We sell from a catalogue to steel fabricators, repair yards and small shipyards, who now cut most straight edges by hand.
They want a portable motor-driven carriage that carries one oxy-fuel torch at a steady speed along a loose rail.

1. Volume is 3,000 a year. It is a mid-priced tool: cost matters, but it must last for years.
2. It cuts steel plate 8 to 100 mm thick with oxygen and propane. It takes the nozzles customers already own, with a 30-degree three-cone seat and an M20 x 1 nut thread.
3. Speed is adjustable from 50 to 750 mm/min, forward and reverse, with a rated pull of 28 N.
4. One rail length gives at least 1.3 m of cut. Rails join end to end, and no piece is longer than 2.1 m.
5. Without tools, and without moving the rail, the operator can shift the cut line sideways by 200 mm and raise the nozzle 60 mm off the plate. The torch also bevels 45 degrees either way and leans 15 degrees forward or back.
6. It also runs off the rail for arcs, steered by our existing radius rod, which has a 12 mm upright end.
7. With the power off, it can be pushed along the rail without lifting.
8. The machine weighs at most 20 kg and the rail at most 8 kg.
9. It stays on its wheels on plate 5 degrees out of level, with the arm in any position.
10. Supply is 220 V, 50 Hz, earthed. Gas inlets are G1/4 to EN 560, left-handed for fuel. Oxygen reaches 7 bar and propane 0.5 bar; gas parts are tested at 10 bar.
11. It works indoors over hot plate, among sparks, slag and dust.

Our works machines, cuts gears, forms and welds sheet, moulds plastics, paints and assembles. Regular suppliers provide castings, forgings, pressings, extrusions, plating, motors and electronics.

**Design reasoning**

**What the cut asks of the machine**

The pull is small: 28 N at 12.5 mm/s is 0.35 W. The hard parts are a very slow, even speed and a torch hung far out to one side. At full reach the nozzle stands 352 mm from the rail's middle, while the wheels are only 86 mm from it. So reduction, balance and a stiff arm decide the layout.

**A rail that one person can carry**

A flat steel plate, 1,800 x 204 x 4 mm, lies on the work. Solid, with its grooves, it would weigh 11 kg, against a limit of 8. Seventy-two holes of 50 mm bring it to 6.6 kg. Aluminium would be lighter still, but the rail's edge lies close to the flame.

Two grooves, 2 mm deep, carry the wheels. The treads are 7.8 mm wide. The torch-side groove is 8 mm and guides; the other is 9 mm and only carries, so an error in gauge can't bind the wheels. A tongue and notch join the lengths. The plate is punched and both grooves are milled in one set-up.

**From 3,600 rpm to three and a half**

On 70 mm wheels, 750 mm/min is 3.4 rpm. A 3,600 rpm motor therefore needs about 1,056 to 1. Spur gears at 4 to 1 would take five pairs. Two worm stages and one spur pair do it in little room: 30 x 23 x 36/24 = 1,035, or 765 mm/min.

The 30 W motor gives 0.08 N m. With some 20 % efficiency through two worms, about 16 N m reaches the axle. The rated pull needs 28 N x 0.035 m = 0.98 N m, so the wheels slip long before the motor stalls. At the rated pull the spur teeth carry 44 N, about 10 MPa in bending.

The worms are C45 and their wheels phosphor bronze. The spur gears are C45, hobbed. The axle runs in two sealed 6001 bearings, the upright shaft in two 608s, and the slow cross shaft in bronze bushes. If one drive wheel takes 178 N, the whole weight of the machine, the nearer axle bearing sees 217 N, against a static rating of about 2,400 N.

**Letting go of a drive that locks itself**

The second worm has a lead angle of 4.5 degrees, so the wheels can't turn it. To push the carriage by hand, the operator must open the train after that worm. A lever on the deck swings a 23 mm crank through 30 degrees and slides the 24-tooth gear along its key by 11.9 mm. The gears are 10 mm wide, so 1.9 mm separates them. A ball detent holds both settings. If the teeth butt on re-entry, the operator nudges the carriage.

**Holding the speed**

A series resistor would let the motor slow whenever a hose drags. Instead, a thyristor board compares the potentiometer's setting with the armature voltage and fires earlier as the motor slows. Its top setting gives the motor's rated 110 V. Both faces of the board are varnished, with the connectors masked. The direction switch cuts both armature poles in its middle position. The inlet, 2 A fuse, lamp, switch and potentiometer are bought parts on one laser-cut stainless panel. Earth runs to the panel, shell, bottom cover and motor. The mains cord and the gas supply hoses are tied to the handle and lead off on the side away from the torch; inside, no wire crosses a moving joint.

**Keeping the wheels down**

The shell is die-cast in A380. One casting gives the handle, mast seat, caster sockets and radius-rod sockets, which a sheet-metal body would need as separate welded pieces. At 3,000 a year it can carry the die.

The bottom cover is a sand-cast iron pan of about 3.6 kg. In aluminium it would be some 2.3 kg lighter. Its centre of mass lies some 110 mm behind the axle, so that saving would cost about 2.5 N m of hold on the casters. We spend the mass here, where it also faces the hot plate. Two steel shields on spacers protect the torch side.

The pan alone isn't enough. With the arm swung forward 45 degrees, about 3.7 N m would hold the casters down, while 28 N pulling forward at the handle lifts with 3.4. Further round, at 73 degrees, only 11 N x 0.269 m = 3.0 N m would be left, so that pull could lift the casters; the torch then hangs over the rail and can't cut, but a lit torch could topple. Two steel bars, 25 mm square and 182 mm long, therefore hang under the pan's side flanges, clear of the board and wires and just ahead of the casters' sweep. With their screws they add 1.7 kg, centred 157 mm behind the axle: 1.7 x 9.81 x 0.157 = 2.6 N m more makes 6.3 and 5.6 against 3.4. Notches in the bars keep the pan's own screws within reach.

**Reaching sideways without sagging**

The arm is a steel tube, 28 mm outside with a 4 mm wall. With 27 N at 345 mm beyond its holder, it bends 27 x 345³ / (3 x 210,000 x 22,300) = 0.08 mm, a little more with its teeth and keyway. A solid bar would weigh 2.9 kg instead of 1.4.

Rack teeth cut in the tube mesh with ten-tooth pinions, giving 31.4 mm a turn. A 2 mm screw would need 100 turns for the 200 mm shift; the rack needs under seven. One handwheel moves the whole bar. A second moves the torch slide along it, which keeps the bar's tail from sweeping out on the far side.

A separate brass rack lifts the torch on a 22 mm tubular post. Tilt and bevel are plain spigots in bored castings, clamped by wing screws and limited by pins in slots. The bar holder and slide are gravity die-cast in A356; the small fittings are die-cast in A380. Each is bored after casting, because the sliding fits need it.

**Gas from inlet to flame**

A forged brass distributor turns in the mast's top. Oxygen feeds two needle valves and fuel feeds the third. Three hoses, 695 to 735 mm long, arch to the torch; their slack has still to be tried at full reach, with the arm swung and the torch bevelled. Fuel unions are left-handed and their nuts notched.

Mixing in the torch head would send burnable gas down the whole length of the torch. Here three separate tubes run down to the three-cone seat, and the gases meet only in the nozzle. Four 0.5 mm oxygen jets draw fuel into 1.6 mm throats. The cutting oxygen's 2.5 mm ways have 4.3 times the area of the supplied 1.2 mm jet, which leaves room for larger nozzles.

Most pieces of the valves, unions and torch are turned brass, silver-brazed where they never need to open. The needle spindles are stainless steel and the nozzle's sleeve is copper.

**Order of building, and getting back in**

The gear case is filled from above, with its axle and cross shaft threaded in from the side. The lid, motor and wheels follow, and the complete drive hangs in the shell on four screws reached from the deck. The ballast bars are screwed to the pan from above, before the board goes in. Panel and board are wired before the pan closes. Mast, bar, slide, post and torch go on outside.

Gas groups are brazed, degreased and pressure-tested before spindles and packings go in. In service, six screws free the pan and its board, and the gland nuts can be tightened in place.

**Check against the brief**

- **Volume and cost:** the dies and machining are chosen for 3,000 a year, but not costed; that must be done before the dies are ordered.
- **Lasting for years:** not shown. Wear of the worm wheels, the knurled treads and the rail's grooves must be worked out, then checked in an endurance run.
- **Plate 8 to 100 mm:** to be tested. The nozzle seat and thread are met; the supplied nozzle is size 1, and thick plate needs larger ones.
- **Speed:** 3,600 / 1,035 x 220 mm = 765 mm/min at the motor's rated speed, for which the board gives the rated 110 V. With 100 V we would expect only about 690 at the full 0.4 A, which misses the top speed. Reaching 750 at the rated pull and holding 50 mm/min are to be tested.
- **Pull of 28 N:** to be tested. With the bar square to the rail at full reach, the drive wheels carry 134 N, 7 of it from the ballast, and need a grip of 0.21. With the arm swung fully to the rear they carry only about 105 N. A 28 N drag at the handle takes off 13, so the grip must be 28 / 92 = 0.30. Smooth treads can't be relied on for that, so they have a straight knurl, cut 0.4 mm deep at 1.6 mm pitch.
- **Cut length:** met, 1,470 mm. The longest piece is 1,830 mm.
- **Sideways shift:** met, 227 mm, from 125 to 352 mm off the rail's middle.
- **Height:** met, 70 mm over the plate.
- **Bevel and lean:** met as drawn, 45 and 20 degrees each way. The bevel's stops stand at exactly 45, so their slot's tolerance may only let it swing further. Leaning one way lowers the tip by up to 18 mm, so the torch is raised first. At full bevel the tip swings 65 mm sideways, so close to the rail the torch must first be wound out.
- **Setting without tools:** met, by handwheels, wing screws and a clamping lever.
- **Arcs:** the 12 mm socket is met; tracking is to be tested. Both wheels are pinned to one axle, so one scrubs on a curve.
- **Pushing by hand:** met, with the clutch out and its gears 1.9 mm apart.
- **Mass:** met, about 18 kg with the ballast, and 6.6 kg for the rail.
- **Slope:** estimated at 23 degrees with the arm square and 10 at its worst swivel, without counting the ballast; to be tested.
- **Supply and inlets:** met, 220 V with earth, and G1/4, left-handed for fuel. Holding 10 bar is to be tested, on every gas group, and again at the packings and unions once they are fitted.
- **Heat and dust:** to be tested. The vents are open, so the board is varnished; racks and slides run in lubricating paste but have no seals. If dust gets in, the vents need baffles and the slides wipers.

One hazard remains, and here the design misses a need: there is no emergency stop, only the switch's middle position. The mains supply needs a latching stop button with a no-volt release, so that freeing it can't restart the carriage. Its place has to be worked out, since the motor leaves only some 23 mm under the middle of the panel, and so has its wiring ahead of the board.

The stop button isn't yet in the model that follows. It must be in before release, and tested along with the ballast, the board's 110 V, its varnish and the knurling.

design.py (build123d, millimetres) builds the pieces and their assembly, and ends with product, the parts list, where each made piece names the folder of its shop programs. Its other words: bodies: what moves as one, the first standing still; joins: how the copies of a body hold; joints: a tree, each at 0 in the pose drawn; after: joints that move first; stops: copies that meet at the end of a range; couples: gears, screws, belts and cables; followers: pushed along until they touch; cables: drawn only; order: each copy with the way it comes from, and how far; show: about six seconds of the product at work; set: formed after fitting; along: threaded on before the wire is fixed; pushed: stays until it is moved on; yearly: how many are made in a year; spec: the ratings, loads, sizes and flows of such a product; drives: what moves each axis; tools: tool points with their payload; harnesses: wires and cables with their ends, holds and runs, cut to length. Part 1 of 4:

FILE: design.py
"""CG1-30 rail-guided oxy-fuel cutting tractor. +x runs along the cross bar to the torch, +y along the rail to the handle; the mast stands over the origin."""

from collections import namedtuple
from functools import cache
from math import acos, asin, atan, cos, degrees, pi, radians, sin, tan

from build123d import *


X, Y, Z = Vector(1, 0, 0), Vector(0, 1, 0), Vector(0, 0, 1)
ORIGIN = Vector(0, 0, 0)
SIDES = (1, -1)
CUT = Mode.SUBTRACT
ON_END = (Align.CENTER, Align.CENTER, Align.MIN)
DRAFT = 1.5
CORE_DRAFT = 1.2
STOCK = 0.5  # left on cast faces that are machined
PLAY = 0.05  # running fits, off the shaft
PRESS = 0.04  # press fits, on the shaft
BEARING_GRIP, JOURNAL_GRIP = 0.01, 0.01  # N7 seats, m5 journals
SAND_DRAFT, SAND_STOCK, SAND_FILLET = 2, 3, 3
END_PLAY = 0.2
BRAZE_GAP = 0.1
SLIT, COLLAR_SLIT = 2, 3
LEAD_IN, TUBE_EDGE = 0.4, 0.6
PILOT_CORE = 3.7  # cast lead for an M5 hole
COARSE = {3: 0.5, 4: 0.7, 5: 0.8, 6: 1, 8: 1.25, 12: 1.75}

# A machined hole. kind: "through", "blind", "ream", "tap" (blind), "tap through", "flat" (counterbore or spot face), "sunk" (through, countersunk), "seat" (bored to size) or "dowel" (blind, reamed).
Bore = namedtuple("Bore", "at along d depth kind pitch", defaults=("through", None))
# A cored hole of a die casting: its mouth, the way its slide leaves, its diameter and depth, and the diameter of the face round it.
Core = namedtuple("Core", "at out d depth face")

# Rail
RAIL_L, RAIL_W, RAIL_T, RAIL_FRONT = 1800, 204, 4, -855
TONGUE_W, TONGUE_L, TONGUE_PLAY = 108, 30, 0.4
RAIL_HOLE_D, RAIL_HOLES, RAIL_PITCH, RAIL_ROWS, RAIL_FIRST_HOLE = 50, 24, 70, 52, -740
GAUGE, GROOVE_FLOOR = 172, 2
GROOVES = [(GAUGE / 2, 8), (-GAUGE / 2, 9)]  # place and width: the one on the torch side guides, with 0.2 of play, and the other only carries

# Shell
SHELL_W, SHELL_FRONT, SHELL_REAR, SHELL_CORNER, SHELL_EDGE, SHELL_WALL = 206, -46, 281, 16, 11, 5
RIM, ROOF, DECK = 44, 119, 120
SLOPE_Y, SLOPE = 255, 17  # the roof falls toward the handle
BAND, BAND_FRONT_Z, BAND_REAR_Z = 1.5, 51, 74
ARCH_R, WELL_X, WELL_Y, WELL_WALL = 41, 71.5, 60, 3
DECK_W, DECK_FRONT, DECK_REAR = 172, -28, 134
LEDGE_W, LEDGE_Z, LEDGE_HOLE_Y, LEDGE_BOSS_Z = 170, 72, -60, 110
ROD_SOCKET_X, ROD_SOCKET_D, ROD_SCREW_Z, ROD_SCREW_L, ROD_LUG_X = 52, 12, 78, 30, 66  # with no radius rod fitted, its wing screw is run home
MAST_BASE, MAST_PAD_D, DECK_PLUG, OIL_HOLE_D = DECK + 1, 70, Vector(30, 128, DECK), 2.5
LEDGE = [(-43, LEDGE_Z), (-43, 111), (-68, 106), (-85, 86), (-85.5, LEDGE_Z)]
LEDGE_ROOM = [(-47, LEDGE_Z - 1), (-47.7, 106), (-66, 102), (-81, 84), (-81.5, LEDGE_Z - 1)]
GRIP_Y, GRIP_Z, GRIP_D, HANDLE_W, HANDLE_ARM = 337, 113, 22, 136, 8
HANDLE_UNDERSIDE = [(288, RIM), (292, 88), (328, 107)]
VENTS, VENT_PITCH, VENT_W, VENT_H = 5, 14, 7, 28
CASTER_Y, LUG_W, LUG_TOP = 299, 28, 96
HANGER_Z, HANGER_SEAT = 104, 109
HANGERS = [(side * 52, y) for y in (-18, 44) for side in SIDES]
COVER_SCREWS = [(side * x, y) for x, y in ((32, -35), (95, 110), (95, 235)) for side in SIDES]
PANEL_W, PANEL_L, PANEL_T = 176, 110, 1.5
PANEL = Location((0, 198, 128), (-3, 0, 0))
PANEL_SCREWS = [(side * 82, end * 48.5) for side in SIDES for end in SIDES]
PLATE_W, PLATE_L, PLATE_T, PLATE_AT = 72, 52, 0.5, Vector(-37, 102, DECK)
PLATE_SCREWS = [(side * 32, end * 22) for side in SIDES for end in SIDES]
SHELL_EARTH, COVER_EARTH = Vector(-89, 180, 52), Vector(-55, 135, 27)
SECTOR_Z = 123
SECTOR = [(5, 64), (58, 64), (58, 78), (41, 116), (21, 116), (5, 78)]

# Heat shields
SHIELD_L, SHIELD_H, SHIELD_T, SHIELD_DEPTH, SHIELD_CORNER, SHIELD_BEND = 186, 74, 1, 5, 14, 3
SHIELD_Y, SHIELD_Z, SHIELD_SCREW_Z, SHIELD_SCREW_PITCH, SHIELD_BOSS_X = 135, 51, 60, 110, 106
SPACER_D, SPACER_WALL, SPACER_L, SHIELD_WASHER_T = 12, 2.5, 8.5, 1.6

# Bottom cover and board. The cover is a pan of grey iron: it lies over the hot plate, and keeps the centre of mass low and well behind the axle
COVER_W, COVER_FRONT, COVER_REAR, COVER_FLOOR, COVER_CORNER = 146, -28, 271, 10, 10
COVER_WALL, COVER_FLOOR_T, COVER_FLANGE_T, COVER_BOSS_D = 5, 7, 6, 10
# Ballast under the cover's side flanges; the circle that the casters sweep begins 4 mm behind it
BALLAST_W, BALLAST_L, BALLAST_X, BALLAST_Y, BALLAST_OFFSET = 25, 182, 89, 172.5, 6
BALLAST_NOTCH_W, BALLAST_NOTCH_PITCH, BALLAST_SCREW_PITCH = 12, 125, 80
BALLAST_SCREWS = [(side * (BALLAST_X - BALLAST_OFFSET), BALLAST_Y + end * BALLAST_SCREW_PITCH / 2) for side in SIDES for end in SIDES]
BOARD_W, BOARD_L, BOARD_T, BOARD_AT = 128, 70, 1.6, Vector(0, 226, 27)
BOARD_SCREWS = [(side * 55, end * 26) for side in SIDES for end in SIDES]
MAINS_PLUG_AT, MOTOR_PLUG_AT, POT_PLUG_AT = (-57, 4), (57, 4), (-11, -3)

# Drive: 30 x 23 x 1.5 = 1035 to 1, so that 3600 rpm gives 765 mm/min on 70 mm wheels
Gear = namedtuple("Gear", "module teeth width shift backlash helix", defaults=(0, 0.1, 0))
Worm = namedtuple("Worm", "module pitch_d length")
Clip = namedtuple("Clip", "groove outside thickness")
Wave = namedtuple("Wave", "bore outside thickness height")
FAST_WORM, SLOW_WORM = Worm(1, 14, 18), Worm(1.25, 16, 18)
FAST_WHEEL = Gear(1, 30, 10, 0, 0.12, degrees(atan(FAST_WORM.module / FAST_WORM.pitch_d)))
SLOW_WHEEL = Gear(1.25, 23, 10, 0, 0.12, degrees(atan(SLOW_WORM.module / SLOW_WORM.pitch_d)))
CLUTCH_GEAR, AXLE_GEAR = Gear(1.25, 24, 10), Gear(1.25, 36, 10)
WHEEL_D, TREAD_W, AXLE_D, AXLE_BODY_D, AXLE_END, WHEEL_PIN_X = 70, 7.8, 12, 14, 105, 101
KNURLS, KNURL_DEPTH = 137, 0.4  # 1.6 mm pitch
AXLE = Vector(0, 16, GROOVE_FLOOR + WHEEL_D / 2)
CROSS_SHAFT = AXLE + Vector(0, 36, 10.5)
WORM_SHAFT = CROSS_SHAFT + Vector(-24, (SLOW_WHEEL.module * SLOW_WHEEL.teeth + SLOW_WORM.pitch_d) / 2, 0)
MOTOR = Vector(WORM_SHAFT.X + (FAST_WHEEL.module * FAST_WHEEL.teeth + FAST_WORM.pitch_d) / 2, 104, 70)
MOTOR_D, MOTOR_L, MOTOR_FLANGE, MOTOR_SPIGOT, MOTOR_SHAFT_D, MOTOR_SHAFT_L = 70, 100, 5, 22, 6, 36
MOTOR_HEADER, MOTOR_HEADER_X = 3, 16
MOTOR_SCREWS = [(side * 41, end * 9) for side in SIDES for end in SIDES]
SHAFT_D, JOURNAL_D, HUB_D, HUB_END, HUB_PIN, WORM_PIN = 10, 8, 20, 16, 11, 17
CASE_W, CASE_FRONT, CASE_REAR, CASE_BOTTOM, CASE_FLOOR, CASE_TOP, CASE_WALL, CASE_FACE = 132, -17, 105, 18, 22, 88, 5, 64
SUMP_W, SUMP_L, SUMP_Z = 22, 52, 9
GASKET_T, LID_T, LID_REAR, LID_BOSS_Z = 0.5, 5, 103.5, 110
LID_Z = CASE_TOP + GASKET_T
LID_SCREW_X, DOWEL_D, DOWEL_L, DOWEL_SUNK, DOWEL_FIT = 60.5, 4, 12, 7, 0.02  # the dowels are so much tight in the case and free in the lid
LID_SCREWS = [(side * LID_SCREW_X, y) for y in (-11.5, 98.5) for side in SIDES]
LID_DOWELS = [(side * LID_SCREW_X, 78) for side in SIDES]
AXLE_BEARING, WORM_BEARING, LOW_BEARING_Z = (12, 28, 8), (8, 22, 7), 26
BUSH_D, BUSH_L = 14, 7
SHAFT_CLIP, AXLE_CLIP = Clip(8, 16, 1), Clip(12, 23, 1.3)
FEATHER_W, FEATHER_L, FEATHER_X, FEATHER_SUNK = 3, 32, 35.5, 1.8
FEATHER_OVER = 0.02  # an oversize key, tight in the shaft
CLUTCH, CLUTCH_SWING, CRANK_R, CRANK_W, CRANK_T, CRANK_PIN_D, CRANK_PIN_L, CRANK_STOP_R = Vector(30, 84, 0), 15, 23, 22, 4, 6, 35, 22
CRANK_Z = LID_Z - CRANK_T - 0.03
CLUTCH_THROW = 2 * CRANK_R * sin(radians(CLUTCH_SWING))
SHIFT_GROOVE_D, SHIFT_FLANGE_D, SHIFT_FLANGE_T, TOOTH_LEAD = 15.5, 26.5, 3, 0.8  # the crank's pin runs in the clutch gear's groove and moves it both ways
SHIFT_HUB = CRANK_PIN_D + END_PLAY + SHIFT_FLANGE_T
DETENT_R, DETENT_SEAT_D, PLUNGER_D, PLUNGER_L, PLUNGER_BALL, PLUNGER_STROKE, PLUNGER_SUNK = 16, 3.5, 8, 16, 4.5, 1.5, 0.3  # holds 0.45 N m, 9 N at the lever
GEAR_X = CLUTCH.X - CLUTCH_THROW / 2 + (CRANK_PIN_D + END_PLAY + CLUTCH_GEAR.width) / 2
# Clips stop the second worm wheel and the axle gear at their pin holes, and the clutch gear where the crank's pin enters it
SHAFT_CLIP_X = (WORM_SHAFT.X + HUB_END, GEAR_X - CLUTCH_GEAR.width / 2 - SHIFT_HUB - END_PLAY / 2 - SHAFT_CLIP.thickness)
AXLE_CLIP_X = GEAR_X + AXLE_GEAR.width / 2
LEVER_WAVE, FEED_WAVE = Wave(10.2, 16, 0.2, 0.8), Wave(8.2, 14, 0.15, 0.6)  # free, they stand 1.23 and 1.08 high
PIN_D, SWING_PIN_D, SWING_PIN_L, STOP_SLOT_W = 3, 5, 22, 5.2
LEVER_Z, LEVER_H, LEVER_PIN, LEVER_BORE = SECTOR_Z + LEVER_WAVE.height, 28, 7, 18

# Casters
CASTER_D, CASTER_TRAIL, CASTER_PIN_D, STEM_D, STEM_L, STEM_SCREW_Z = 34, 14, 6, 16, 40, 74
STEM_GROOVE_D, STEM_GROOVE_W = 13, 6  # eased by up to a turn and a half, the wing screw's tip still keeps the stem in
FORK_T, FORK_GAP, FORK_L, FORK_BEND, FORK_NOSE = 2, 20, 24, 2, 8
CASTER_Z = GROOVE_FLOOR + CASTER_D / 2

# Mast, cross bar and torch slide
MAST_D, MAST_FOOT_D, MAST_TOP, MAST_FLANGE_D, MAST_FLANGE_T, MAST_SCREW_R, MAST_SCREW_SEAT, MAST_WING_Z = 34, 38, 234, 66, 8, 26, 6, 226
BAR_Y, BAR_Z, BAR_D, BAR_WALL, BAR_L, BAR_END = -40, 186, 28, 4, 600, 384
COLLAR_D, COLLAR_LOW, COLLAR_HIGH, COLLAR_LUG, COLLAR_LUG_HALF = 46, -25, 27, Vector(0, 30, 6), 12
SWIVEL_PIN_D, SWIVEL_PIN_L, SWIVEL_PIN_TIP, SWIVEL_PIN_WAY = 6, 36, 19.4, -120  # a pin through the mast ends the swivel, in a recess under the collar
RECESS_R, RECESS_H, RECESS_CORNER = 21, 8, 2
LEAN = 45  # of the handwheel shafts
SHAFT_WAY = Vector(0, -sin(radians(LEAN)), cos(radians(LEAN)))
TEETH_WAY = Vector(0, cos(radians(LEAN)), sin(radians(LEAN)))
PINION = Gear(1, 10, 12, 0.4)
RACK_PITCH, RACK_BACKLASH = pi * PINION.module, 0.1
PINION_REACH = PINION.module * (PINION.teeth / 2 + PINION.shift)
BAR_PINION = TEETH_WAY * (BAR_D / 2 - PINION.module + PINION_REACH)
BAR_GAPS = range(-66, 120)
BOSS_D, BOSS_END, BOSS_BORE, PINION_BUSH_END, PINION_END, HANDWHEEL_PIN = 21, 22, 13.5, 26, 45, 7
HANDWHEEL_Z, HANDWHEEL_H, HANDWHEEL_RIM, HANDWHEEL_D, LIFT_WHEEL_D, SCALLOPS = PINION_BUSH_END + FEED_WAVE.height, 33, 21, 50, 42, 8
SLEEVE_D, SLEEVE_HALF, SLIDE_IN, SLIDE_OUT, SLIDE_PINION_X, SLIDE_KEY_X = 39, 38, -72, 16, -52, -42
KEY_L, KEY_T, KEY_TIP, KEY_SCREW_X, KEYWAY_W, KEYWAY_DEPTH, KEYWAY_CORNER = 38, 4, 12.2, 13, 4.2, 2, 1.55
JAW_REACH, JAW_SCREW, JAW_SEAT, JAW_BACK, JAW_SLIT, JAW_WING_X = 34, 27.5, 9.2, 9.5, 5, 30
JAW_PAD_W, JAW_PAD_H, SLEEVE_RIB = 12, 4, 0.6
POST, POST_D, POST_WALL, POST_BOTTOM, POST_TOP = Vector(368, -92, 0), 22, 2.5, 112, 302
GUIDE_D, GUIDE_LOW, GUIDE_HIGH, GUIDE_LUG = 30, 4, 70, 23
RACK_W, RACK_BASE, RACK_TIP, RACK_LOW, RACK_HIGH, RACK_SCREW_END = 8, 10.2, 18.2, 131, 299, 5
LIFT_Z = BAR_Z + (GUIDE_LOW + GUIDE_HIGH) / 2
LIFT_PINION = RACK_TIP - PINION.module + PINION_REACH
RACK_GAPS = range(-26, 22)
LUG_D, LUG_HALF = 14, 10
KNUCKLE_Z, KNUCKLE_OFFSET, KNUCKLE_D, KNUCKLE_FRONT, KNUCKLE_REAR, SCALE_D, SCALE_L = 100, 31, 28, 22, 18, 32, 6
TILT_D, BEVEL_D, FOOT_IN, FOOT_OUT, FOOT_TOP, FOOT_PIN_Z, FOOT_WING_X, TILT_PIN_X, BEVEL_PIN_Y = 16, 20, -14, 20, 28, 20, 4, -6, -9
RING_D, RING_HALF, CLAMP_ARM = 37, 13, 46
KNUCKLE = Vector(POST.X - KNUCKLE_OFFSET, POST.Y, KNUCKLE_Z)
TORCH = Vector(KNUCKLE.X, KNUCKLE.Y - KNUCKLE_FRONT - CLAMP_ARM, 0)
KNUCKLE_LUG, RING_LUG = Vector(-20, 6, 0), Vector(0, -24, 0)

# Ranges
TRAVEL, SWIVEL, TILT, BEVEL = (-830, 640), (-125, 70), 20, 45
WOUND_IN = SLEEVE_HALF - POST.X - SLIDE_IN  # the slide meets the holder
CROSS_FEED, SLIDE_FEED = (WOUND_IN, 15), (WOUND_IN, 0)
LIFT = (-28, BAR_Z + GUIDE_LOW - KNUCKLE_Z - FOOT_TOP)  # right down, a torch at full bevel stands 7 mm over the plate

# Gas side. Inlets are G1/4 to EN 560. Every fuel union is left-handed and its nut notched; the nozzle has the 30 degree three-cone seat.
UNION, OUTLET, INLET, NOZZLE_THREAD = (12, 1), (14, 1), (13.157, 1.337), (20, 1)
UNION_AF, OUTLET_AF, INLET_AF, NOZZLE_AF, HEAD_AF = 15, 17, 17, 24, 32
THREAD_L, CONE_R, NUT_LOW, NUT_FLOOR, NUT_TOP, NUT_NOTCH = 10, 4.75, -8, 4, 6, (-5, -4)
NIPPLE_L, NIPPLE_D, NIPPLE_SUNK, GAS_BORE, TAIL_D, FERRULE_LOW, FERRULE_TOP, HOSE_D = 28, 10, 6, 4.5, 8, 7, 25, 14
FERRULE_BORE, FERRULE_WALL, FERRULE_BEND, CRIMP_AF, CRIMP, CRIMP_RAMP, BARB_D, BARB_W = 15, 0.5, 1.5, 14.2, (12, 20), 2, 7, 2
OUTLET_L, PORT_D = 19, 11
PORT, MANIFOLD_T, MANIFOLD_TOP, MANIFOLD_ARM, MANIFOLD_SPIGOT_D, MANIFOLD_SPIGOT_L = 15, 16, 26, 30, 24, 14
VALVES = [(PORT, -PORT, 180), (-PORT, PORT, 90), (PORT, PORT, 0)]  # fuel, preheat oxygen, cutting oxygen: place, and the way the knob points
VALVE_Z, VALVE_LOW, VALVE_HIGH, VALVE_D = 296, -16, 22, 20
OUTLET_Z = MAST_TOP + MANIFOLD_TOP - NIPPLE_SUNK + OUTLET_L
SEAT_X, SEAT_D, WAY_D, WAY_OFFSET, BONNET_IN, BONNET_OUT, BONNET_D, STOP_WASHER_T, VALVE_OPEN = 0.5, 3, 2.5, 2.4, 5, 24, 10, 1, 2
STEM_SEAL_D, PACKING_D, KNOB_X, KNOB_D, KNOB_AF, KNOB_H, KNOB_HUB, KNOB_FLATS, SPINDLE_END = 4.6, 10.9, 33, 24, 22, 12, 8, 3.4, 46
NOZZLE_TIP, NOZZLE_TOP, SEAT_LOW, SEAT_TOP, BARREL_LOW, BARREL_TOP, HEAD_LOW, HEAD_TOP = 8, 40, 44, 74, 54, 124, 118, 136
TORCH_D, BARREL_BORE, TUBE_D, TUBE_SUNK, TUBE_R, INLET_R = 28, 24, 6, 4, 8, 10.5
SEAT_CONE_R, SEAT_ANGLE, JET_D = 7.5, 15, 1.2  # size 1 nozzle
FUEL_GROOVE, OXYGEN_GROOVE, MIXER_TOP, MIXER_WAIST_R, MIXER_NECK_R, MIXER_NECK_TOP = (46.5, 49.5), (52.5, 56.5), 59, 2.9, 2.3, 22
INJECTORS, INJECTOR_R, INJECTOR_D, THROAT_D = 4, 4.45, 0.5, 1.6
FLUTES, NOZZLE_BORE, NOZZLE_ROOM, NOZZLE_MOUTH = Gear(0.3, 18, 6, -0.05), 6, 9, 11.5
TORCH_PORTS, TORCH_TURN = (240, 0, 120), 30  # fuel, preheat oxygen and cutting oxygen, each in a corner of the head
TORCH_UNION_Z = HEAD_TOP - NIPPLE_SUNK + NIPPLE_L

# Panel: place and hole of each control
LAMP, TOGGLE, POT, FUSE, SOCKET = (51, -19, 12), (51, 22, 12), (4, 6, 8), (-37, -17, 12), (-55, 21, 20)
EARTH_STUDS = [(side * 69, 0) for side in SIDES]
DIAL_TICKS, DIAL_SWEEP, DIAL_R, TICK_L = 11, 300, 17, 5
TOGGLE_PIVOT, PLUG_TOP = 7.8, 46


# ---------------------------------------------------------------- features that many pieces share


def polar(r, angle, z=0):
    return Vector(r * cos(radians(angle)), r * sin(radians(angle)), z)


def place(at, along=Z, x=None):
    """A location whose z axis points along the given way."""
    return Plane(origin=at, x_dir=x, z_dir=along).location


def point(location, *at):
    return (location * Pos(*at)).position


def rod(at, along, d, length, draft=0, mode=Mode.ADD):
    """A round boss or pin that narrows away from its root by the draft."""
    with Locations(place(at, along)):
        if draft:
            Cone(d / 2, d / 2 - length * tan(radians(draft)), length, align=ON_END, mode=mode)
        else:
            Cylinder(d / 2, length, align=ON_END, mode=mode)


def lug(at, along, d, ahead, behind):
    """A round boss across the parting, drafted both ways."""
    rod(at, along, d, ahead, DRAFT)
    rod(at, -along, d, behind, DRAFT)


def prism(plane, outline, length, draft=0, both=False, corner=0, mode=Mode.ADD):
    """An outline extruded from a plane."""
    with BuildSketch(plane) as section:
        Polygon(*outline, align=None)
        if corner:
            fillet(section.vertices(), corner)
    for way in SIDES if both else (1,):
        face = section.sketch.face()
        ahead = face.normal_at().dot(plane.z_dir) * way * length > 0
        extrude(face if ahead else -face, abs(length), taper=draft, mode=mode)


def oblong(x0, x1, y0, y1):
    return [(x0, y0), (x1, y0), (x1, y1), (x0, y1)]


def pad(width, front, rear, z0, z1, corner, draft=DRAFT, x=0, mode=Mode.ADD):
    """A block with round corners that narrows from z0 toward z1."""
    prism(Plane.XY.offset(z0), oblong(x - width / 2, x + width / 2, front, rear), z1 - z0, draft, corner=corner, mode=mode)


def turned(profile, mode=Mode.ADD):
    """A profile of (radius, z) revolved about z."""
    with BuildSketch(Plane.XZ) as section:
        Polygon(*profile, align=None)
    revolve(section.sketch, Axis.Z, mode=mode)


def pitch_of(bore):
    return bore.pitch or COARSE[bore.d]


def pilot_of(bore):
    """Diameter and depth of the drill under a blind thread or a dowel's reamer."""
    if bore.kind == "dowel":
        return round(bore.d - 0.2, 1), bore.depth + 2
    return bore.d - pitch_of(bore), bore.depth + 3 * pitch_of(bore)


def drill(bores):
    for bore in bores:
        rod(bore.at, bore.along, bore.d, bore.depth, mode=CUT)
        if bore.kind in ("seat", "ream", "dowel"):
            rod(bore.at, bore.along, bore.d + 2 * LEAD_IN, 2 * LEAD_IN, 45, CUT)
        if bore.kind == "sunk":
            rod(bore.at, bore.along, 2 * bore.d, 0.75 * bore.d, 45, CUT)
        if bore.kind in ("blind", "tap", "dowel"):
            d, depth = (bore.d, bore.depth) if bore.kind == "blind" else pilot_of(bore)
            rod(bore.at, bore.along, d, depth, mode=CUT)
            with Locations(place(Vector(bore.at) + bore.along * depth, bore.along)):
                Cone(d / 2, 0, 0.3 * d, align=ON_END, mode=CUT)


def core_out(cores):
    for core in cores:
        rod(core.at, -core.out, core.d, core.depth, CORE_DRAFT, CUT)


def through_cores(middle, along, d, half, face):
    """Two core pins that meet in the middle of a sleeve."""
    return [Core(middle + along * side * half, along * side, d - 2 * STOCK, half, face) for side in SIDES]


def lug_cores(middle, along):
    """Leads for a pinch screw, cast by a pin in each half of the die."""
    return [Core(middle + along * side * LUG_HALF, along * side, PILOT_CORE, LUG_HALF, 0) for side in SIDES]


def pinch_bores(at, along, half, d=5):
    """Clearance in the near half of a slit lug and thread in the far half."""
    return [Bore(at - along * half, along, d * 1.1, half), Bore(at, along, d, half, "tap through")]


def stop_floor(bore_d, swing):
    """How far from the axis the floor of a stop slot lies, for a pin that may swing so far each way."""
    return bore_d / 2 * cos(radians(swing) + asin(SWING_PIN_D / bore_d))


def stop_slot(at, axis, out, bore_d, swing):
    with Locations(place(at + out * stop_floor(bore_d, swing), out, axis)):
        Box(STOP_SLOT_W, 60, 20, align=ON_END, mode=CUT)


def tip_r(gear):
    return gear.module * (gear.teeth / 2 + 1 + gear.shift)


def cut_teeth(gear, z=0):
    """Involute tooth gaps of 20 degrees about this height; a tooth points along +x there."""
    r = gear.module * gear.teeth / 2
    base, root, outer = r * cos(radians(20)), tip_r(gear) - 2.25 * gear.module, tip_r(gear) + 0.05
    thickness = gear.module * (pi / 2 + 2 * gear.shift * tan(radians(20))) - gear.backlash
    involute = lambda radius: tan(acos(min(base / radius, 1))) - acos(min(base / radius, 1))
    half_gap = lambda radius: degrees(pi / gear.teeth - thickness / (2 * r) - involute(r) + involute(radius))
    start = max(base, root)
    radii = [start + (outer - start) * (k / 5) ** 1.5 for k in range(6)]
    left, right = ([polar(q, side * half_gap(q)) for q in radii] for side in SIDES)
    feet = [polar(root, side * half_gap(root)) for side in SIDES] if root < base else []
    with BuildSketch(Plane.XY.offset(-gear.width / 2)) as gap:
        with BuildLine():
            Spline(left)
            Spline(right)
            Polyline(left[0], *feet, right[0])
            Polyline(left[-1], polar(outer + 1, 0), right[-1])
        make_face()
    twist = degrees(gear.width * tan(radians(gear.helix)) / r)
    face = gap.sketch.face()
    cutter = Solid.extrude_linear_with_rotation(face, (0, 0, -gear.width / 2), Z * gear.width, twist) if twist else Solid.extrude(face, Z * gear.width)
    add([Pos(0, 0, z) * cutter.rotate(Axis.Z, (k + 0.5) * 360 / gear.teeth - twist / 2) for k in range(gear.teeth)], mode=CUT)


def rack_gap(module, backlash=0):
    """One gap of a 20 degree rack as (along, above the pitch line)."""
    half = lambda height: pi * module / 4 + backlash / 2 + height * tan(radians(20))
    return [(side * half(height), height) for side, height in ((-1, -1.25 * module), (1, -1.25 * module), (1, 1.2 * module), (-1, 1.2 * module))]


def cut_rack(plane, gaps):
    """Rack teeth along the plane's x, pointing to its y; the origin is on the pitch line, in a gap."""
    gap = Face(Wire.make_polygon([plane.from_local_coords((*corner, -12)) for corner in rack_gap(PINION.module, RACK_BACKLASH)]))
    cutter = Solid.extrude(gap, plane.z_dir * 24)
    add([cutter.moved(Pos(plane.x_dir * k * RACK_PITCH)) for k in gaps], mode=CUT)


def cut_worm(worm):
    """A single right-handed thread about z, with a gap on +x at z = 0."""
    lead = pi * worm.module
    section = Face(Wire.make_polygon([(worm.pitch_d / 2 + height, 0, along) for along, height in rack_gap(worm.module)]))
    turn = Solid.sweep(section, Wire([Edge.make_helix(lead, lead, worm.pitch_d / 2)]), is_frenet=True)
    reach = int(worm.length / 2 / lead) + 2
    for k in range(-reach, reach):
        add(turn.moved(Location((0, 0, (k + 0.25) * lead), (0, 0, 90))), mode=CUT)


def ring(bore, outside, z0, z1, edge=0.4):
    """The profile of a plain ring with its four edges broken."""
    a, b = bore / 2, outside / 2
    return [(a + edge, z0), (b - edge, z0), (b, z0 + edge), (b, z1 - edge), (b - edge, z1), (a + edge, z1), (a, z1 - edge), (a, z0 + edge)]


def groove(rim, floor, z0, z1):
    """A square groove in a profile that rises along z."""
    return [(rim, z0), (floor, z0), (floor, z1), (rim, z1)]


def clip_groove(rim, clip, z):
    return rim, clip.groove / 2, z, z + clip.thickness + PLAY


def cross_pin(z, d, pin=PIN_D):
    return [Bore((0, d / 2, z), -Y, pin, d)]


def hexagon(across_flats, z0, z1):
    """Leaves what lies inside a hexagon bar."""
    with BuildSketch(Plane.XY.offset(z0)) as bar:
        RegularPolygon(across_flats / 2, 6, major_radius=False)
    extrude(bar.sketch, z1 - z0, mode=Mode.INTERSECT)


def plain_turned(profile, bores=()):
    with BuildPart() as piece:
        turned(profile)
        drill(bores)
    return piece.part


def thread(male, size, z0, z1):
    return {"male": male, "d": size[0], "pitch": size[1], "from": [0, 0, z0], "to": [0, 0, z1]}


# ---------------------------------------------------------------- rail

RAIL_HOLE_PLACES = [(row * RAIL_ROWS, RAIL_FIRST_HOLE + (k + (row == 0) / 2) * RAIL_PITCH) for row in (-1, 0, 1) for k in range(RAIL_HOLES)]


def make_rail():
    with BuildPart() as rail:
        with BuildSketch():
            with Locations((0, RAIL_FRONT + RAIL_L / 2)):
                Rectangle(RAIL_W, RAIL_L)
            with Locations((0, RAIL_FRONT + RAIL_L)):
                Rectangle(TONGUE_W - TONGUE_PLAY, 2 * TONGUE_L - TONGUE_PLAY)  # tongue for the next rail's notch
            with Locations((0, RAIL_FRONT)):
                Rectangle(TONGUE_W, 2 * TONGUE_L, mode=CUT)
            with Locations(*RAIL_HOLE_PLACES):
                Circle(RAIL_HOLE_D / 2, mode=CUT)
        extrude(amount=RAIL_T)
        for x, width in GROOVES:
            with Locations((x, RAIL_FRONT + RAIL_L / 2, GROOVE_FLOOR)):
                Box(width, RAIL_L, RAIL_T, align=ON_END, mode=CUT)
    return rail.part


# ---------------------------------------------------------------- shell, cover, panel and shields

MAST_SCREWS = [polar(MAST_SCREW_R, angle) for angle in (90, 210, 330)]
SHIELD_SCREW_Y = [SHIELD_Y + end * SHIELD_SCREW_PITCH / 2 for end in SIDES]
SHELL_TOP_BORES = [
    *[Bore((x, y, DECK), -Z, 10, DECK - HANGER_SEAT, "flat") for x, y in HANGERS],
    *[Bore((x, y, HANGER_SEAT), -Z, 5.5, HANGER_SEAT - HANGER_Z) for x, y in HANGERS],
    *[Bore(at + Z * MAST_BASE, -Z, 5, 12, "tap through") for at in MAST_SCREWS],
    *[Bore(PLATE_AT + Vector(x, y), -Z, 3, 6, "tap through") for x, y in PLATE_SCREWS],
    Bore(CLUTCH + Z * SECTOR_Z, -Z, 10.5, 9),
    Bore(DECK_PLUG, -Z, 6, 6, "tap through"),
    *[Bore((side * ROD_SOCKET_X, LEDGE_HOLE_Y, LEDGE_BOSS_Z), -Z, ROD_SOCKET_D, LEDGE_BOSS_Z - LEDGE_Z, "ream") for side in SIDES],
]
SHELL_BOTTOM_BORES = [
    *[Bore((x, y, RIM), Z, 4, 13, "tap") for x, y in COVER_SCREWS],
    Bore(SHELL_EARTH, Z, 4, 8, "tap"),
    *[Bore((side * GAUGE / 2, CASTER_Y, RIM), Z, STEM_D, STEM_L + 1, "seat") for side in SIDES],
]
SHELL_JIG_BORES = [
    *[Bore(point(PANEL, x, y, 0), -Plane(PANEL).z_dir, 4, 6.5, "tap through") for x, y in PANEL_SCREWS],
    *[Bore((side * GAUGE / 2, CASTER_Y + LUG_W / 2, STEM_SCREW_Z), -Y, 5, 9, "tap through") for side in SIDES],
    *[Bore((side * GAUGE / 2, CASTER_Y, LUG_TOP), -Z, OIL_HOLE_D, 6) for side in SIDES],
    Bore((LEDGE_W / 2, LEDGE_HOLE_Y, ROD_SCREW_Z), -X, 5.5, 6),
    Bore((ROD_LUG_X + 1, LEDGE_HOLE_Y, ROD_SCREW_Z), -X, 5, 10, "tap through"),
]
SHELL_SIDE_BORES = [
    *[Bore((SHIELD_BOSS_X + 2, y, SHIELD_SCREW_Z), -X, 14, 2, "flat") for y in SHIELD_SCREW_Y],
    *[Bore((SHIELD_BOSS_X, y, SHIELD_SCREW_Z), -X, 6, 10, "tap through") for y in SHIELD_SCREW_Y],
]


@cache
def hull(inset):
    """The shell's drafted box with its falling rear and rounded shoulders, so far inside its skin."""
    with BuildPart() as box:
        pad(SHELL_W - 2 * inset, SHELL_FRONT + inset, SHELL_REAR - inset, RIM, ROOF - inset, SHELL_CORNER - inset)
        split(bisect_by=Plane(Location((0, SLOPE_Y, ROOF - inset), (-SLOPE, 0, 0))), keep=Keep.BOTTOM)
        fillet(box.edges().filter_by(Axis.X).group_by(Axis.Z)[-1].sort_by(Axis.Y)[-1], 25 - inset)
        shoulder = [e for e in box.edges() if e.bounding_box().min.Z > LUG_TOP and not (abs(e.center().X) < 1 and abs(e.center().Y - SLOPE_Y) < 6)]
        fillet(shoulder, SHELL_EDGE - inset)
    return box.part


def skirt():
    """The raised band along the rim and over the wheel arches."""
    with BuildPart() as band:
        with BuildSketch(Plane.YZ):
            Polygon(*oblong(SHELL_FRONT - 5, AXLE.Y, RIM, BAND_FRONT_Z), align=None)
            Polygon(*oblong(AXLE.Y, SHELL_REAR + 5, RIM, BAND_REAR_Z), align=None)
            with Locations((AXLE.Y, AXLE.Z)):
                Circle(ARCH_R + 6)
        extrude(amount=SHELL_W, both=True)
        pad(SHELL_W + 2 * BAND, SHELL_FRONT + 0.5, SHELL_REAR - 0.5, RIM, LUG_TOP, SHELL_CORNER - 1, mode=Mode.INTERSECT)
    return band.part


def across(width, z0, z1, draft, mode):
    """A slab along y that narrows upward."""
    lean = (z1 - z0) * tan(radians(draft))
    prism(Plane.XZ.offset(100), [(-width / 2, z0), (width / 2, z0), (width / 2 - lean, z1), (lean - width / 2, z1)], -500, mode=mode)


def ledge_body(outline, width):
    with BuildPart() as ledge:
        prism(Plane.YZ.offset(-width), outline, 2 * width)
        across(width, LEDGE_Z - 1, ROOF, DRAFT, Mode.INTERSECT)
        fillet([e for e in ledge.edges() if e.center().Z > LEDGE_Z + 1 and e.center().Y < -50], 2)
    return ledge.part


def ledge_room():
    """The room under the ledge, less the radius rod's sockets and the lug of their clamp screw"""
    with BuildPart() as room:
        add(ledge_body(LEDGE_ROOM, LEDGE_W - 8))
        for side in SIDES:
            rod((side * ROD_SOCKET_X, LEDGE_HOLE_Y, LEDGE_Z + 1), Z, 17, LEDGE_BOSS_Z - LEDGE_Z, -DRAFT, CUT)
            pad(5, LEDGE_HOLE_Y, SHELL_FRONT, LEDGE_BOSS_Z, LEDGE_Z + 1, 0, 1, side * ROD_SOCKET_X, CUT)
        prism(Plane.XY.offset(LEDGE_BOSS_Z), oblong(ROD_SOCKET_X, ROD_LUG_X + 0.5, LEDGE_HOLE_Y - 5.5, LEDGE_HOLE_Y + 5.5), LEDGE_Z + 1 - LEDGE_BOSS_Z, 1, corner=2, mode=CUT)
    return room.part


def handle():
    with BuildPart() as window:
        with BuildSketch(Plane.YZ):
            Polygon((SHELL_REAR - 10, RIM), (GRIP_Y - 11, RIM), (GRIP_Y - 9.5, GRIP_Z + 5), (GRIP_Y, GRIP_Z + 5), (GRIP_Y, ROOF + 10), (SHELL_REAR - 10, ROOF + 10), align=None)
            with BuildSketch(mode=CUT):
                with Locations((GRIP_Y, GRIP_Z)):
                    Circle(GRIP_D / 2)
                Polygon((GRIP_Y - 20, RIM), (GRIP_Y - 11, RIM), (GRIP_Y - 9.4, GRIP_Z + 10), (GRIP_Y - 20, GRIP_Z + 10), align=None, mode=CUT)
        extrude(amount=HANDLE_W, both=True)
        across(HANDLE_W - 2 * HANDLE_ARM, RIM - 1, ROOF + 12, -1, Mode.INTERSECT)
    with BuildPart() as loop:
        with BuildSketch(Plane.YZ):
            Polygon((SHELL_REAR - 3, RIM), *HANDLE_UNDERSIDE, (GRIP_Y, GRIP_Z), (GRIP_Y - 3, GRIP_Z + 10), (SHELL_REAR - 6, 106), align=None)
            with Locations((GRIP_Y, GRIP_Z)):
                Circle(GRIP_D / 2)
        extrude(amount=HANDLE_W, both=True)
        across(HANDLE_W, RIM - 1, ROOF + 12, 1, Mode.INTERSECT)
        add(window.part, mode=CUT)
        pad(HANDLE_W - 11, GRIP_Y - 6.5, GRIP_Y + 6.5, GRIP_Z - GRIP_D / 2 - 1, GRIP_Z + 5, 3, 3, mode=CUT)  # the grip is cored from below
    return loop.part


def panel_seat(inset, below):
    """The raised, sloping seat of the panel, so far inside its sides and under its top."""
    with BuildPart() as seat:
        y = PANEL.position.Y
        pad(PANEL_W + 4 - 2 * inset, y - PANEL_L / 2 - 1.5 + inset, y + PANEL_L / 2 + 1.5 - inset, ROOF - 3 - 2 * inset, ROOF + 20, 6 - inset)
        split(bisect_by=Plane(PANEL).offset(-below), keep=Keep.BOTTOM)
    return seat.part


@cache
def shell_room():
    """The room under the shell, less the wheel wells' walls and the bosses"""
    with BuildPart() as room:
        add(hull(SHELL_WALL))
        add(panel_seat(4.5, 6))
        for side in SIDES:
            pad(20, SHELL_REAR - 22, CASTER_Y - 11, RIM, LUG_TOP - 5, 2.5, x=side * GAUGE / 2)
            inner, outer = side * (WELL_X - WELL_WALL / 2 - 1), side * (WELL_X + WELL_WALL / 2 + 1)
            wall = [(inner, SHELL_FRONT), (outer, SHELL_FRONT), (outer, WELL_Y - 3), (side * SHELL_W / 2, WELL_Y - 3), (side * SHELL_W / 2, WELL_Y + 3), (inner, WELL_Y + 3)]
            prism(Plane.XY.offset(ROOF), wall, RIM - ROOF, 0.8, corner=2, mode=CUT)
        for x, y in COVER_SCREWS:
            rod((x, y, RIM), Z, 7.5, ROOF - RIM, -0.8, CUT)
        for x, y in COVER_SCREWS[:2]:
            pad(5, SHELL_FRONT, y, ROOF, RIM, 0, 0.8, x, CUT)
        rod(SHELL_EARTH, Z, 9, ROOF - SHELL_EARTH.Z, -0.6, CUT)
        pad(12, SHELL_EARTH.Y - 2.5, SHELL_EARTH.Y + 2.5, ROOF, SHELL_EARTH.Z, 0, 0.8, SHELL_EARTH.X - 6, CUT)
        for x, y in HANGERS:
            rod((x, y, HANGER_Z), Z, 17, ROOF - HANGER_Z, -3, CUT)
        for at in MAST_SCREWS:
            rod(at + Z * (DECK - 11), Z, 10, 8, -3, CUT)
            rod(at + Z * (DECK - 11), Z, PILOT_CORE, 6, 3)
    return room.part


@cache
def cast_shell():
    with BuildPart() as shell:
        add(hull(0))
        add(skirt())
        pad(DECK_W, DECK_FRONT, DECK_REAR, ROOF - 1, DECK, 3, 10)
        rod(Z * (ROOF - 1), Z, MAST_PAD_D + 1, MAST_BASE - ROOF + 1, 10)
        prism(Plane.XY.offset(DECK), SECTOR, SECTOR_Z - DECK, 5, corner=4)
        add(panel_seat(0, 0))
        prism(Plane(Location((0, SLOPE_Y, ROOF), (-SLOPE, 0, 0))).offset(-1), oblong(-39, 39, 3.5, 18), 1.8, 25, corner=2)  # pad for the maker's label
        add(handle())
        add(ledge_body(LEDGE, LEDGE_W))
        add(ledge_room(), mode=CUT)
        prism(Plane.YZ.offset(-LEDGE_W / 2), [(-43, RIM), (-43, LEDGE_Z), (-47, LEDGE_Z), (-46.2, RIM)], LEDGE_W)  # the wall under the ledge leans the other way
        pad(VENTS * VENT_PITCH + VENT_W, SHELL_REAR - 4, SHELL_REAR + 3, RIM, RIM + VENT_H + 5, 2)
        for side in SIDES:
            rod((side * ROD_SOCKET_X, LEDGE_HOLE_Y, 105), Z, 18, LEDGE_BOSS_Z - 105, 3)
            rod((side * ROD_SOCKET_X, LEDGE_HOLE_Y, LEDGE_BOSS_Z), -Z, ROD_SOCKET_D - 2 * STOCK, LEDGE_BOSS_Z - LEDGE_Z - 4, DRAFT, CUT)  # takes the radius rod
            pad(LUG_W, SHELL_REAR - 25, CASTER_Y + LUG_W / 2, RIM, LUG_TOP, LUG_W / 2 - 0.5, 1, side * GAUGE / 2)
            for y in SHIELD_SCREW_Y:
                pad(7.6, y - 8, y + 8, RIM, SHIELD_SCREW_Z + 9, 2, x=side * (SHIELD_BOSS_X - 3))
        add(shell_room(), mode=CUT)
        pad(PANEL_W - 18, PANEL.position.Y - 45, PANEL.position.Y + 45, ROOF + 15, ROOF - 4, 14, 3, mode=CUT)
        for side in SIDES:
            rod(AXLE + X * side * (WELL_X + 10), X * side, 2 * ARCH_R, 30, mode=CUT)
            rod(AXLE + X * side * (WELL_X - 5), X * side, 20, 10, mode=CUT)
            rod((side * GAUGE / 2, CASTER_Y, RIM), Z, STEM_D - 0.6, LUG_TOP - RIM - 5, 1, CUT)
        for x, y in HANGERS:
            rod((x, y, DECK), -Z, 9.4, DECK - HANGER_SEAT - STOCK, 3, CUT)
        for k in range(VENTS):
            pad(VENT_W + 0.7, SHELL_REAR - 9, SHELL_REAR + 6, RIM, RIM + VENT_H, 0, x=(k - (VENTS - 1) / 2) * VENT_PITCH, mode=CUT)
    return shell.part


def make_shell():
    with BuildPart() as shell:
        add(cast_shell())
        drill(SHELL_TOP_BORES + SHELL_BOTTOM_BORES + SHELL_SIDE_BORES + SHELL_JIG_BORES)
    return shell.part


COVER_BOSSES = [*[BOARD_AT + Vector(x, y) for x, y in BOARD_SCREWS], COVER_EARTH]
COVER_BORES = [
    *[Bore(at + Z * SAND_STOCK, -Z, COVER_BOSS_D + 2, SAND_STOCK, "flat") for at in COVER_BOSSES],
    *[Bore(at, -Z, 3, 7.5, "tap") for at in COVER_BOSSES[:-1]],
    Bore(COVER_EARTH, -Z, 4, 8, "tap"),
    *[Bore((x, y, RIM), -Z, 5.5, COVER_FLANGE_T) for x, y in BALLAST_SCREWS],
]
COVER_JIG_BORES = [Bore((x, y, RIM - COVER_FLANGE_T), Z, 4.5, COVER_FLANGE_T, "sunk") for x, y in COVER_SCREWS]
COVER_EDGE = [(COVER_W / 2 + 0.3, SHELL_FRONT + 1), (COVER_W / 2 + 0.3, WELL_Y - 2), (SHELL_W / 2 - 1, WELL_Y - 2), (SHELL_W / 2 - 1, SHELL_REAR - 8), (COVER_W / 2, SHELL_REAR + 1)]
COVER_PARTING = RIM + SAND_STOCK


def tray(inset, floor, mode=Mode.ADD):
    pad(COVER_W - 2 * inset, COVER_FRONT + inset, COVER_REAR - inset, COVER_PARTING, floor, COVER_CORNER - inset, SAND_DRAFT, mode=mode)


def edges_at(piece, z):
    return piece.edges().filter_by_position(Axis.Z, z - 0.01, z + 0.01)


def cover_body():
    """The pan's outside. Its rear corners stand clear of the circle that the casters sweep."""
    outline = COVER_EDGE + [(-x, y) for x, y in COVER_EDGE[::-1]]
    with BuildPart() as cover:
        tray(0, COVER_FLOOR)
        fillet(edges_at(cover, COVER_FLOOR), COVER_WALL)
        pad(2 * SHELL_W, 2 * SHELL_FRONT, 2 * SHELL_REAR, COVER_PARTING, RIM - COVER_FLANGE_T, 0, 0)
        fillet(cover.faces().filter_by(Plane.XY).sort_by(Axis.Z)[1].inner_wires()[0].edges(), SAND_FILLET)
        prism(Plane.XY.offset(COVER_PARTING), outline, COVER_FLOOR - COVER_PARTING, SAND_DRAFT, corner=5, mode=Mode.INTERSECT)
    return cover.part


def cast_cover():
    floor = COVER_FLOOR + COVER_FLOOR_T
    with BuildPart() as cover:
        add(cover_body())
        tray(COVER_WALL, floor, CUT)
        for at in COVER_BOSSES:
            rod(at + Z * SAND_STOCK, -Z, COVER_BOSS_D, at.Z + SAND_STOCK - floor, -SAND_DRAFT)
        fillet(edges_at(cover, floor), SAND_FILLET)
        pad(SUMP_W + 4, AXLE.Y - SUMP_L / 2 - 2, AXLE.Y + SUMP_L / 2 + 2, floor, COVER_FLOOR, 8, 3, GEAR_X, CUT)  # window for the gear case's sump
        notch = [(AXLE.Y + side * half, z) for side, half, z in ((-1, 10, AXLE.Z - 10), (1, 10, AXLE.Z - 10), (1, 12, RIM + 14), (-1, 12, RIM + 14))]
        prism(Plane.YZ.offset(-SHELL_W / 2), notch, SHELL_W, corner=8, mode=CUT)  # for the axle
    return cover.part


def make_cover():
    with BuildPart() as cover:
        add(cast_cover())
        split(bisect_by=Plane.XY.offset(RIM), keep=Keep.BOTTOM)
        drill(COVER_BORES + COVER_JIG_BORES)
    return cover.part


BALLAST_BORES = [Bore((-BALLAST_OFFSET, end * BALLAST_SCREW_PITCH / 2, BALLAST_W), -Z, 5, 12, "tap") for end in SIDES]


def make_ballast_bar():
    """A square bar, notched so that the cover's own screws stay within reach."""
    with BuildPart() as bar:
        with BuildSketch():
            Rectangle(BALLAST_W, BALLAST_L)
            with Locations(*[(BALLAST_OFFSET + 10, end * BALLAST_NOTCH_PITCH / 2) for end in SIDES]):
                SlotCenterToCenter(20, BALLAST_NOTCH_W, mode=CUT)
        extrude(amount=BALLAST_W)
        drill(BALLAST_BORES)
    return bar.part


DIAL = [90 - DIAL_SWEEP / 2 + k * DIAL_SWEEP / (DIAL_TICKS - 1) for k in range(DIAL_TICKS)]


def make_panel():
    with BuildPart() as panel:
        with BuildSketch():
            RectangleRounded(PANEL_W, PANEL_L, 4)
            with Locations(*PANEL_SCREWS, *EARTH_STUDS):
                Circle(4.5 / 2, mode=CUT)
            for x, y, d in (LAMP, TOGGLE, POT, FUSE, SOCKET):
                with Locations((x, y)):
                    Circle(d / 2 + 0.15, mode=CUT)
        extrude(amount=PANEL_T)
        with BuildSketch(Plane.XY.offset(PANEL_T)):
            with Locations(*[Location(Vector(*POT[:2]) + polar(DIAL_R + TICK_L / 2, angle), angle) for angle in DIAL]):
                Rectangle(TICK_L, 0.2)
        extrude(amount=-0.3, mode=CUT)
    return panel.part


def make_rating_plate():
    with BuildPart() as plate:
        with BuildSketch():
            RectangleRounded(PLATE_W, PLATE_L, 2)
            with Locations(*PLATE_SCREWS):
                Circle(3.4 / 2, mode=CUT)
        extrude(amount=PLATE_T)
    return plate.part


SHIELD_HOLES = [(y - SHIELD_Y, SHIELD_SCREW_Z - SHIELD_Z) for y in SHIELD_SCREW_Y]


def shield_form(inset, top):
    with BuildPart() as form:
        pad(SHIELD_L - 2 * inset, inset - SHIELD_H / 2, SHIELD_H / 2 - inset, inset, top, SHIELD_CORNER - inset, 0)
        fillet(form.edges().group_by(Axis.Z)[0], SHIELD_BEND + SHIELD_T - inset)
    return form.part


def make_heat_shield():
    with BuildPart() as shield:
        add(shield_form(0, SHIELD_DEPTH))
        add(shield_form(SHIELD_T, SHIELD_DEPTH), mode=CUT)
        drill([Bore((x, y, 0), Z, 6.6, SHIELD_T) for x, y in SHIELD_HOLES])
    return shield.part


SPACER = ring(SPACER_D - 2 * SPACER_WALL, SPACER_D, 0, SPACER_L)


def make_shield_spacer():
    return plain_turned(SPACER)


# ---------------------------------------------------------------- gear case and drive

CASE_TOP_BORES = [
    *[Bore((x, y, CASE_TOP), -Z, 4, 9, "tap") for x, y in LID_SCREWS],
    Bore((WORM_SHAFT.X, WORM_SHAFT.Y, LOW_BEARING_Z + WORM_BEARING[2]), -Z, WORM_BEARING[1], WORM_BEARING[2], "seat"),  # H7: the outer ring slides in
    *[Bore((x, y, CASE_TOP), -Z, DOWEL_D - DOWEL_FIT, DOWEL_SUNK, "dowel") for x, y in LID_DOWELS],
]
CASE_REAR_BORES = [Bore(MOTOR, -Y, MOTOR_SPIGOT, 9, "seat"), *[Bore(MOTOR + Vector(x, 0, z), -Y, 4, 9, "tap through") for x, z in MOTOR_SCREWS]]
CASE_CORES = [Core(AXLE + X * side * CASE_W / 2, X * side, 24, 14, 24) for side in SIDES]


def case_side_bores(side):
    face, inward = X * side * CASE_FACE, X * -side
    return [
        Bore(AXLE + face - inward * 2, inward, 34, 2, "flat"),
        Bore(CROSS_SHAFT + face - inward * 2, inward, 22, 2, "flat"),
        Bore(AXLE + face, inward, AXLE_BEARING[1] - BEARING_GRIP, AXLE_BEARING[2], "seat"),
        Bore(CROSS_SHAFT + face, inward, BUSH_D, 8, "ream"),
    ]


def case_room(top):
    with BuildPart() as room:
        pad(CASE_W - 2 * CASE_WALL, CASE_FRONT + CASE_WALL, CASE_REAR - 7.5, top, CASE_FLOOR, 4)
        pad(SUMP_W - 6, AXLE.Y - SUMP_L / 2 + 3, AXLE.Y + SUMP_L / 2 - 3, CASE_FLOOR, SUMP_Z + 3, 3, 3, GEAR_X)
        for side in SIDES:
            pad(20, AXLE.Y - 19, AXLE.Y + 19, CASE_FLOOR, AXLE.Z + 18, 3, x=side * 64.5, mode=CUT)
            pad(20, AXLE.Y + 10, CROSS_SHAFT.Y + 13, CASE_FLOOR, CROSS_SHAFT.Z + 12, 3, x=side * 67, mode=CUT)
        for x, y in LID_SCREWS + LID_DOWELS:
            rod((x, y, top), -Z, 8.5, top - CASE_FLOOR, -DRAFT, CUT)
        rod((WORM_SHAFT.X, WORM_SHAFT.Y, LOW_BEARING_Z + WORM_BEARING[2]), -Z, 29, 11, -3, CUT)
        rod((WORM_SHAFT.X, WORM_SHAFT.Y, LOW_BEARING_Z + WORM_BEARING[2]), -Z, WORM_BEARING[1] - 0.5, WORM_BEARING[2], 1.8)
        rod((WORM_SHAFT.X, WORM_SHAFT.Y, LOW_BEARING_Z), -Z, 18, LOW_BEARING_Z - CASE_FLOOR, 3)
    return room.part


def cast_gear_case():
    with BuildPart() as case:
        pad(CASE_W, CASE_FRONT, CASE_REAR, CASE_TOP + STOCK, CASE_BOTTOM, 8)
        fillet(case.edges().group_by(Axis.Z)[0], 1.5)
        pad(SUMP_W, AXLE.Y - SUMP_L / 2, AXLE.Y + SUMP_L / 2, CASE_BOTTOM, SUMP_Z, 6, 3, GEAR_X)
        add(case_room(CASE_TOP + STOCK), mode=CUT)
        core_out(CASE_CORES)
    return case.part


def make_gear_case():
    with BuildPart() as case:
        add(cast_gear_case())
        split(bisect_by=Plane.XY.offset(CASE_TOP), keep=Keep.BOTTOM)
        split(bisect_by=Plane.XZ.offset(-MOTOR.Y), keep=Keep.TOP)
        drill(CASE_TOP_BORES + CASE_REAR_BORES + case_side_bores(1) + case_side_bores(-1))
    return case.part


def make_gasket():
    with BuildPart() as gasket:
        with BuildSketch():
            with Locations((0, (CASE_FRONT + LID_REAR) / 2)):
                RectangleRounded(CASE_W, LID_REAR - CASE_FRONT, 8)
                RectangleRounded(CASE_W - 22, LID_REAR - CASE_FRONT - 12, 4, mode=CUT)
            with Locations(*LID_SCREWS, *LID_DOWELS):
                Circle(4.5 / 2, mode=CUT)
        extrude(amount=GASKET_T)
    return gasket.part


CRANK_STOPS = [CLUTCH + polar(CRANK_STOP_R, -90 + side * (CLUTCH_SWING + degrees(asin((CRANK_W + PIN_D) / 2 / CRANK_STOP_R))), LID_Z) for side in SIDES]
DETENT = CLUTCH + Vector(0, -DETENT_R, LID_Z)
LID_BORES = [
    Bore((WORM_SHAFT.X, WORM_SHAFT.Y, LID_Z), Z, WORM_BEARING[1], WORM_BEARING[2] + END_PLAY, "seat"),  # H7: the outer ring floats
    *[Bore((x, y, LID_Z), Z, DOWEL_D + DOWEL_FIT, LID_T, "ream") for x, y in LID_DOWELS],
    Bore(CLUTCH + Z * LID_Z, Z, SHAFT_D, LID_BOSS_Z - LID_Z, "ream"),
    *[Bore((x, y, LID_Z), Z, 4.5, LID_T) for x, y in LID_SCREWS],
    *[Bore((x, y, LID_Z), Z, 5, HANGER_Z - LID_Z, "tap through") for x, y in HANGERS],
    *[Bore(at, Z, PIN_D, LID_T) for at in CRANK_STOPS],  # the greased case breathes through these hollow pins
    Bore(DETENT, Z, PLUNGER_D, HANGER_Z - LID_Z, "tap through"),
]

def cast_case_lid():
    with BuildPart() as lid:
        pad(CASE_W, CASE_FRONT, LID_REAR, LID_Z - STOCK, LID_Z + LID_T, 8, 3)
        for x, y in HANGERS:
            rod((x, y, LID_Z - STOCK), Z, 12.5, HANGER_Z - LID_Z + STOCK, 2)
            rod((x, y, HANGER_Z), -Z, PILOT_CORE, 9, 3, CUT)
        rod(CLUTCH + Z * LID_Z, Z, 19, LID_BOSS_Z - LID_Z, 2)
        rod(DETENT, Z, 2 * PLUNGER_D + 1, HANGER_Z - LID_Z, 2)
        pad(10, DETENT.Y, CLUTCH.Y, LID_Z, HANGER_Z, 0, 2, CLUTCH.X)
        rod((DETENT.X, DETENT.Y, HANGER_Z), -Z, PLUNGER_D - 2, HANGER_Z - LID_Z + STOCK, DRAFT, CUT)
        rod(CLUTCH + Z * LID_BOSS_Z, -Z, SHAFT_D - 0.6, LID_BOSS_Z - LID_Z + STOCK, DRAFT, CUT)
        rod((WORM_SHAFT.X, WORM_SHAFT.Y, LID_Z), Z, 31, 12, 3)
        rod((WORM_SHAFT.X, WORM_SHAFT.Y, LID_Z - STOCK), Z, WORM_BEARING[1] - 1, WORM_BEARING[2], 3, CUT)
        rod((WORM_SHAFT.X, WORM_SHAFT.Y, LID_Z), Z, 18.5, 8.5, 3, CUT)
    return lid.part


def make_case_lid():
    with BuildPart() as lid:
        add(cast_case_lid())
        split(bisect_by=Plane.XY.offset(LID_Z), keep=Keep.TOP)
        drill(LID_BORES)
    return lid.part


def gear_blank(gear, bore):
    half, tip, r = gear.width / 2, tip_r(gear), bore / 2
    return [(r + 0.4, -half), (tip - 0.4, -half), (tip, 0.4 - half), (tip, half - 0.4), (tip - 0.4, half), (HUB_D / 2, half), (HUB_D / 2, HUB_END - 0.5), (HUB_D / 2 - 0.5, HUB_END), (r + 0.4, HUB_END), (r, HUB_END - 0.4), (r, 0.4 - half)]


def hub_gear(gear, bore):
    with BuildPart() as wheel:
        turned(gear_blank(gear, bore))
        cut_teeth(gear)
        drill(cross_pin(HUB_PIN, HUB_D))
    return wheel.part


def make_fast_wheel():
    return hub_gear(FAST_WHEEL, SHAFT_D)


def make_slow_wheel():
    return hub_gear(SLOW_WHEEL, SHAFT_D)


def make_axle_gear():
    return hub_gear(AXLE_GEAR, AXLE_BODY_D)


def clutch_gear_blank():
    """The teeth are bevelled where they enter the mesh."""
    half, tip, r, flange, floor = CLUTCH_GEAR.width / 2, tip_r(CLUTCH_GEAR), SHAFT_D / 2, SHIFT_FLANGE_D / 2, SHIFT_GROOVE_D / 2
    hub, flank = -half - SHIFT_HUB, SHIFT_FLANGE_T - half - SHIFT_HUB
    shifter = [(flange - 0.4, hub), (flange, hub + 0.4), (flange, flank), (floor, flank), (floor, -half)]
    teeth = [(flange, -half), (tip, TOOTH_LEAD - half), (tip, half - 0.4), (tip - 0.4, half)]
    return [(r + 0.4, hub), *shifter, *teeth, (r + 0.4, half), (r, half - 0.4), (r, hub + 0.4)]


def make_clutch_gear():
    with BuildPart() as gear:
        turned(clutch_gear_blank())
        cut_teeth(CLUTCH_GEAR)
        prism(Plane.XY.offset(-20), oblong(0, SHAFT_D / 2 + 1.4, -FEATHER_W / 2 - 0.03, FEATHER_W / 2 + 0.03), 30, mode=CUT)  # keyway
    return gear.part


def motor_worm_blank():
    half, tip, r = FAST_WORM.length / 2, FAST_WORM.pitch_d / 2 + FAST_WORM.module, MOTOR_SHAFT_D / 2
    return [(r + 0.3, -half), (tip, -half), (tip, half), (5.5, half), (5.5, 20.6), (5.1, 21), (r + 0.3, 21), (r, 20.7), (r, 0.3 - half)]


def make_motor_worm():
    with BuildPart() as worm:
        turned(motor_worm_blank())
        cut_worm(FAST_WORM)
        drill(cross_pin(WORM_PIN, 11, 2))
    return worm.part


# Ground seats as (diameter, from, to): lower journal, wheel seat, upper journal
WORM_SEATS = [
    (d, z0 - WORM_SHAFT.Z, z1 - WORM_SHAFT.Z)
    for d, z0, z1 in (
        (JOURNAL_D + JOURNAL_GRIP, LOW_BEARING_Z, LOW_BEARING_Z + WORM_BEARING[2]),
        (SHAFT_D - 0.02, MOTOR.Z - FAST_WHEEL.width / 2, LID_Z),
        (JOURNAL_D + JOURNAL_GRIP, LID_Z, LID_Z + WORM_BEARING[2]),
    )
]
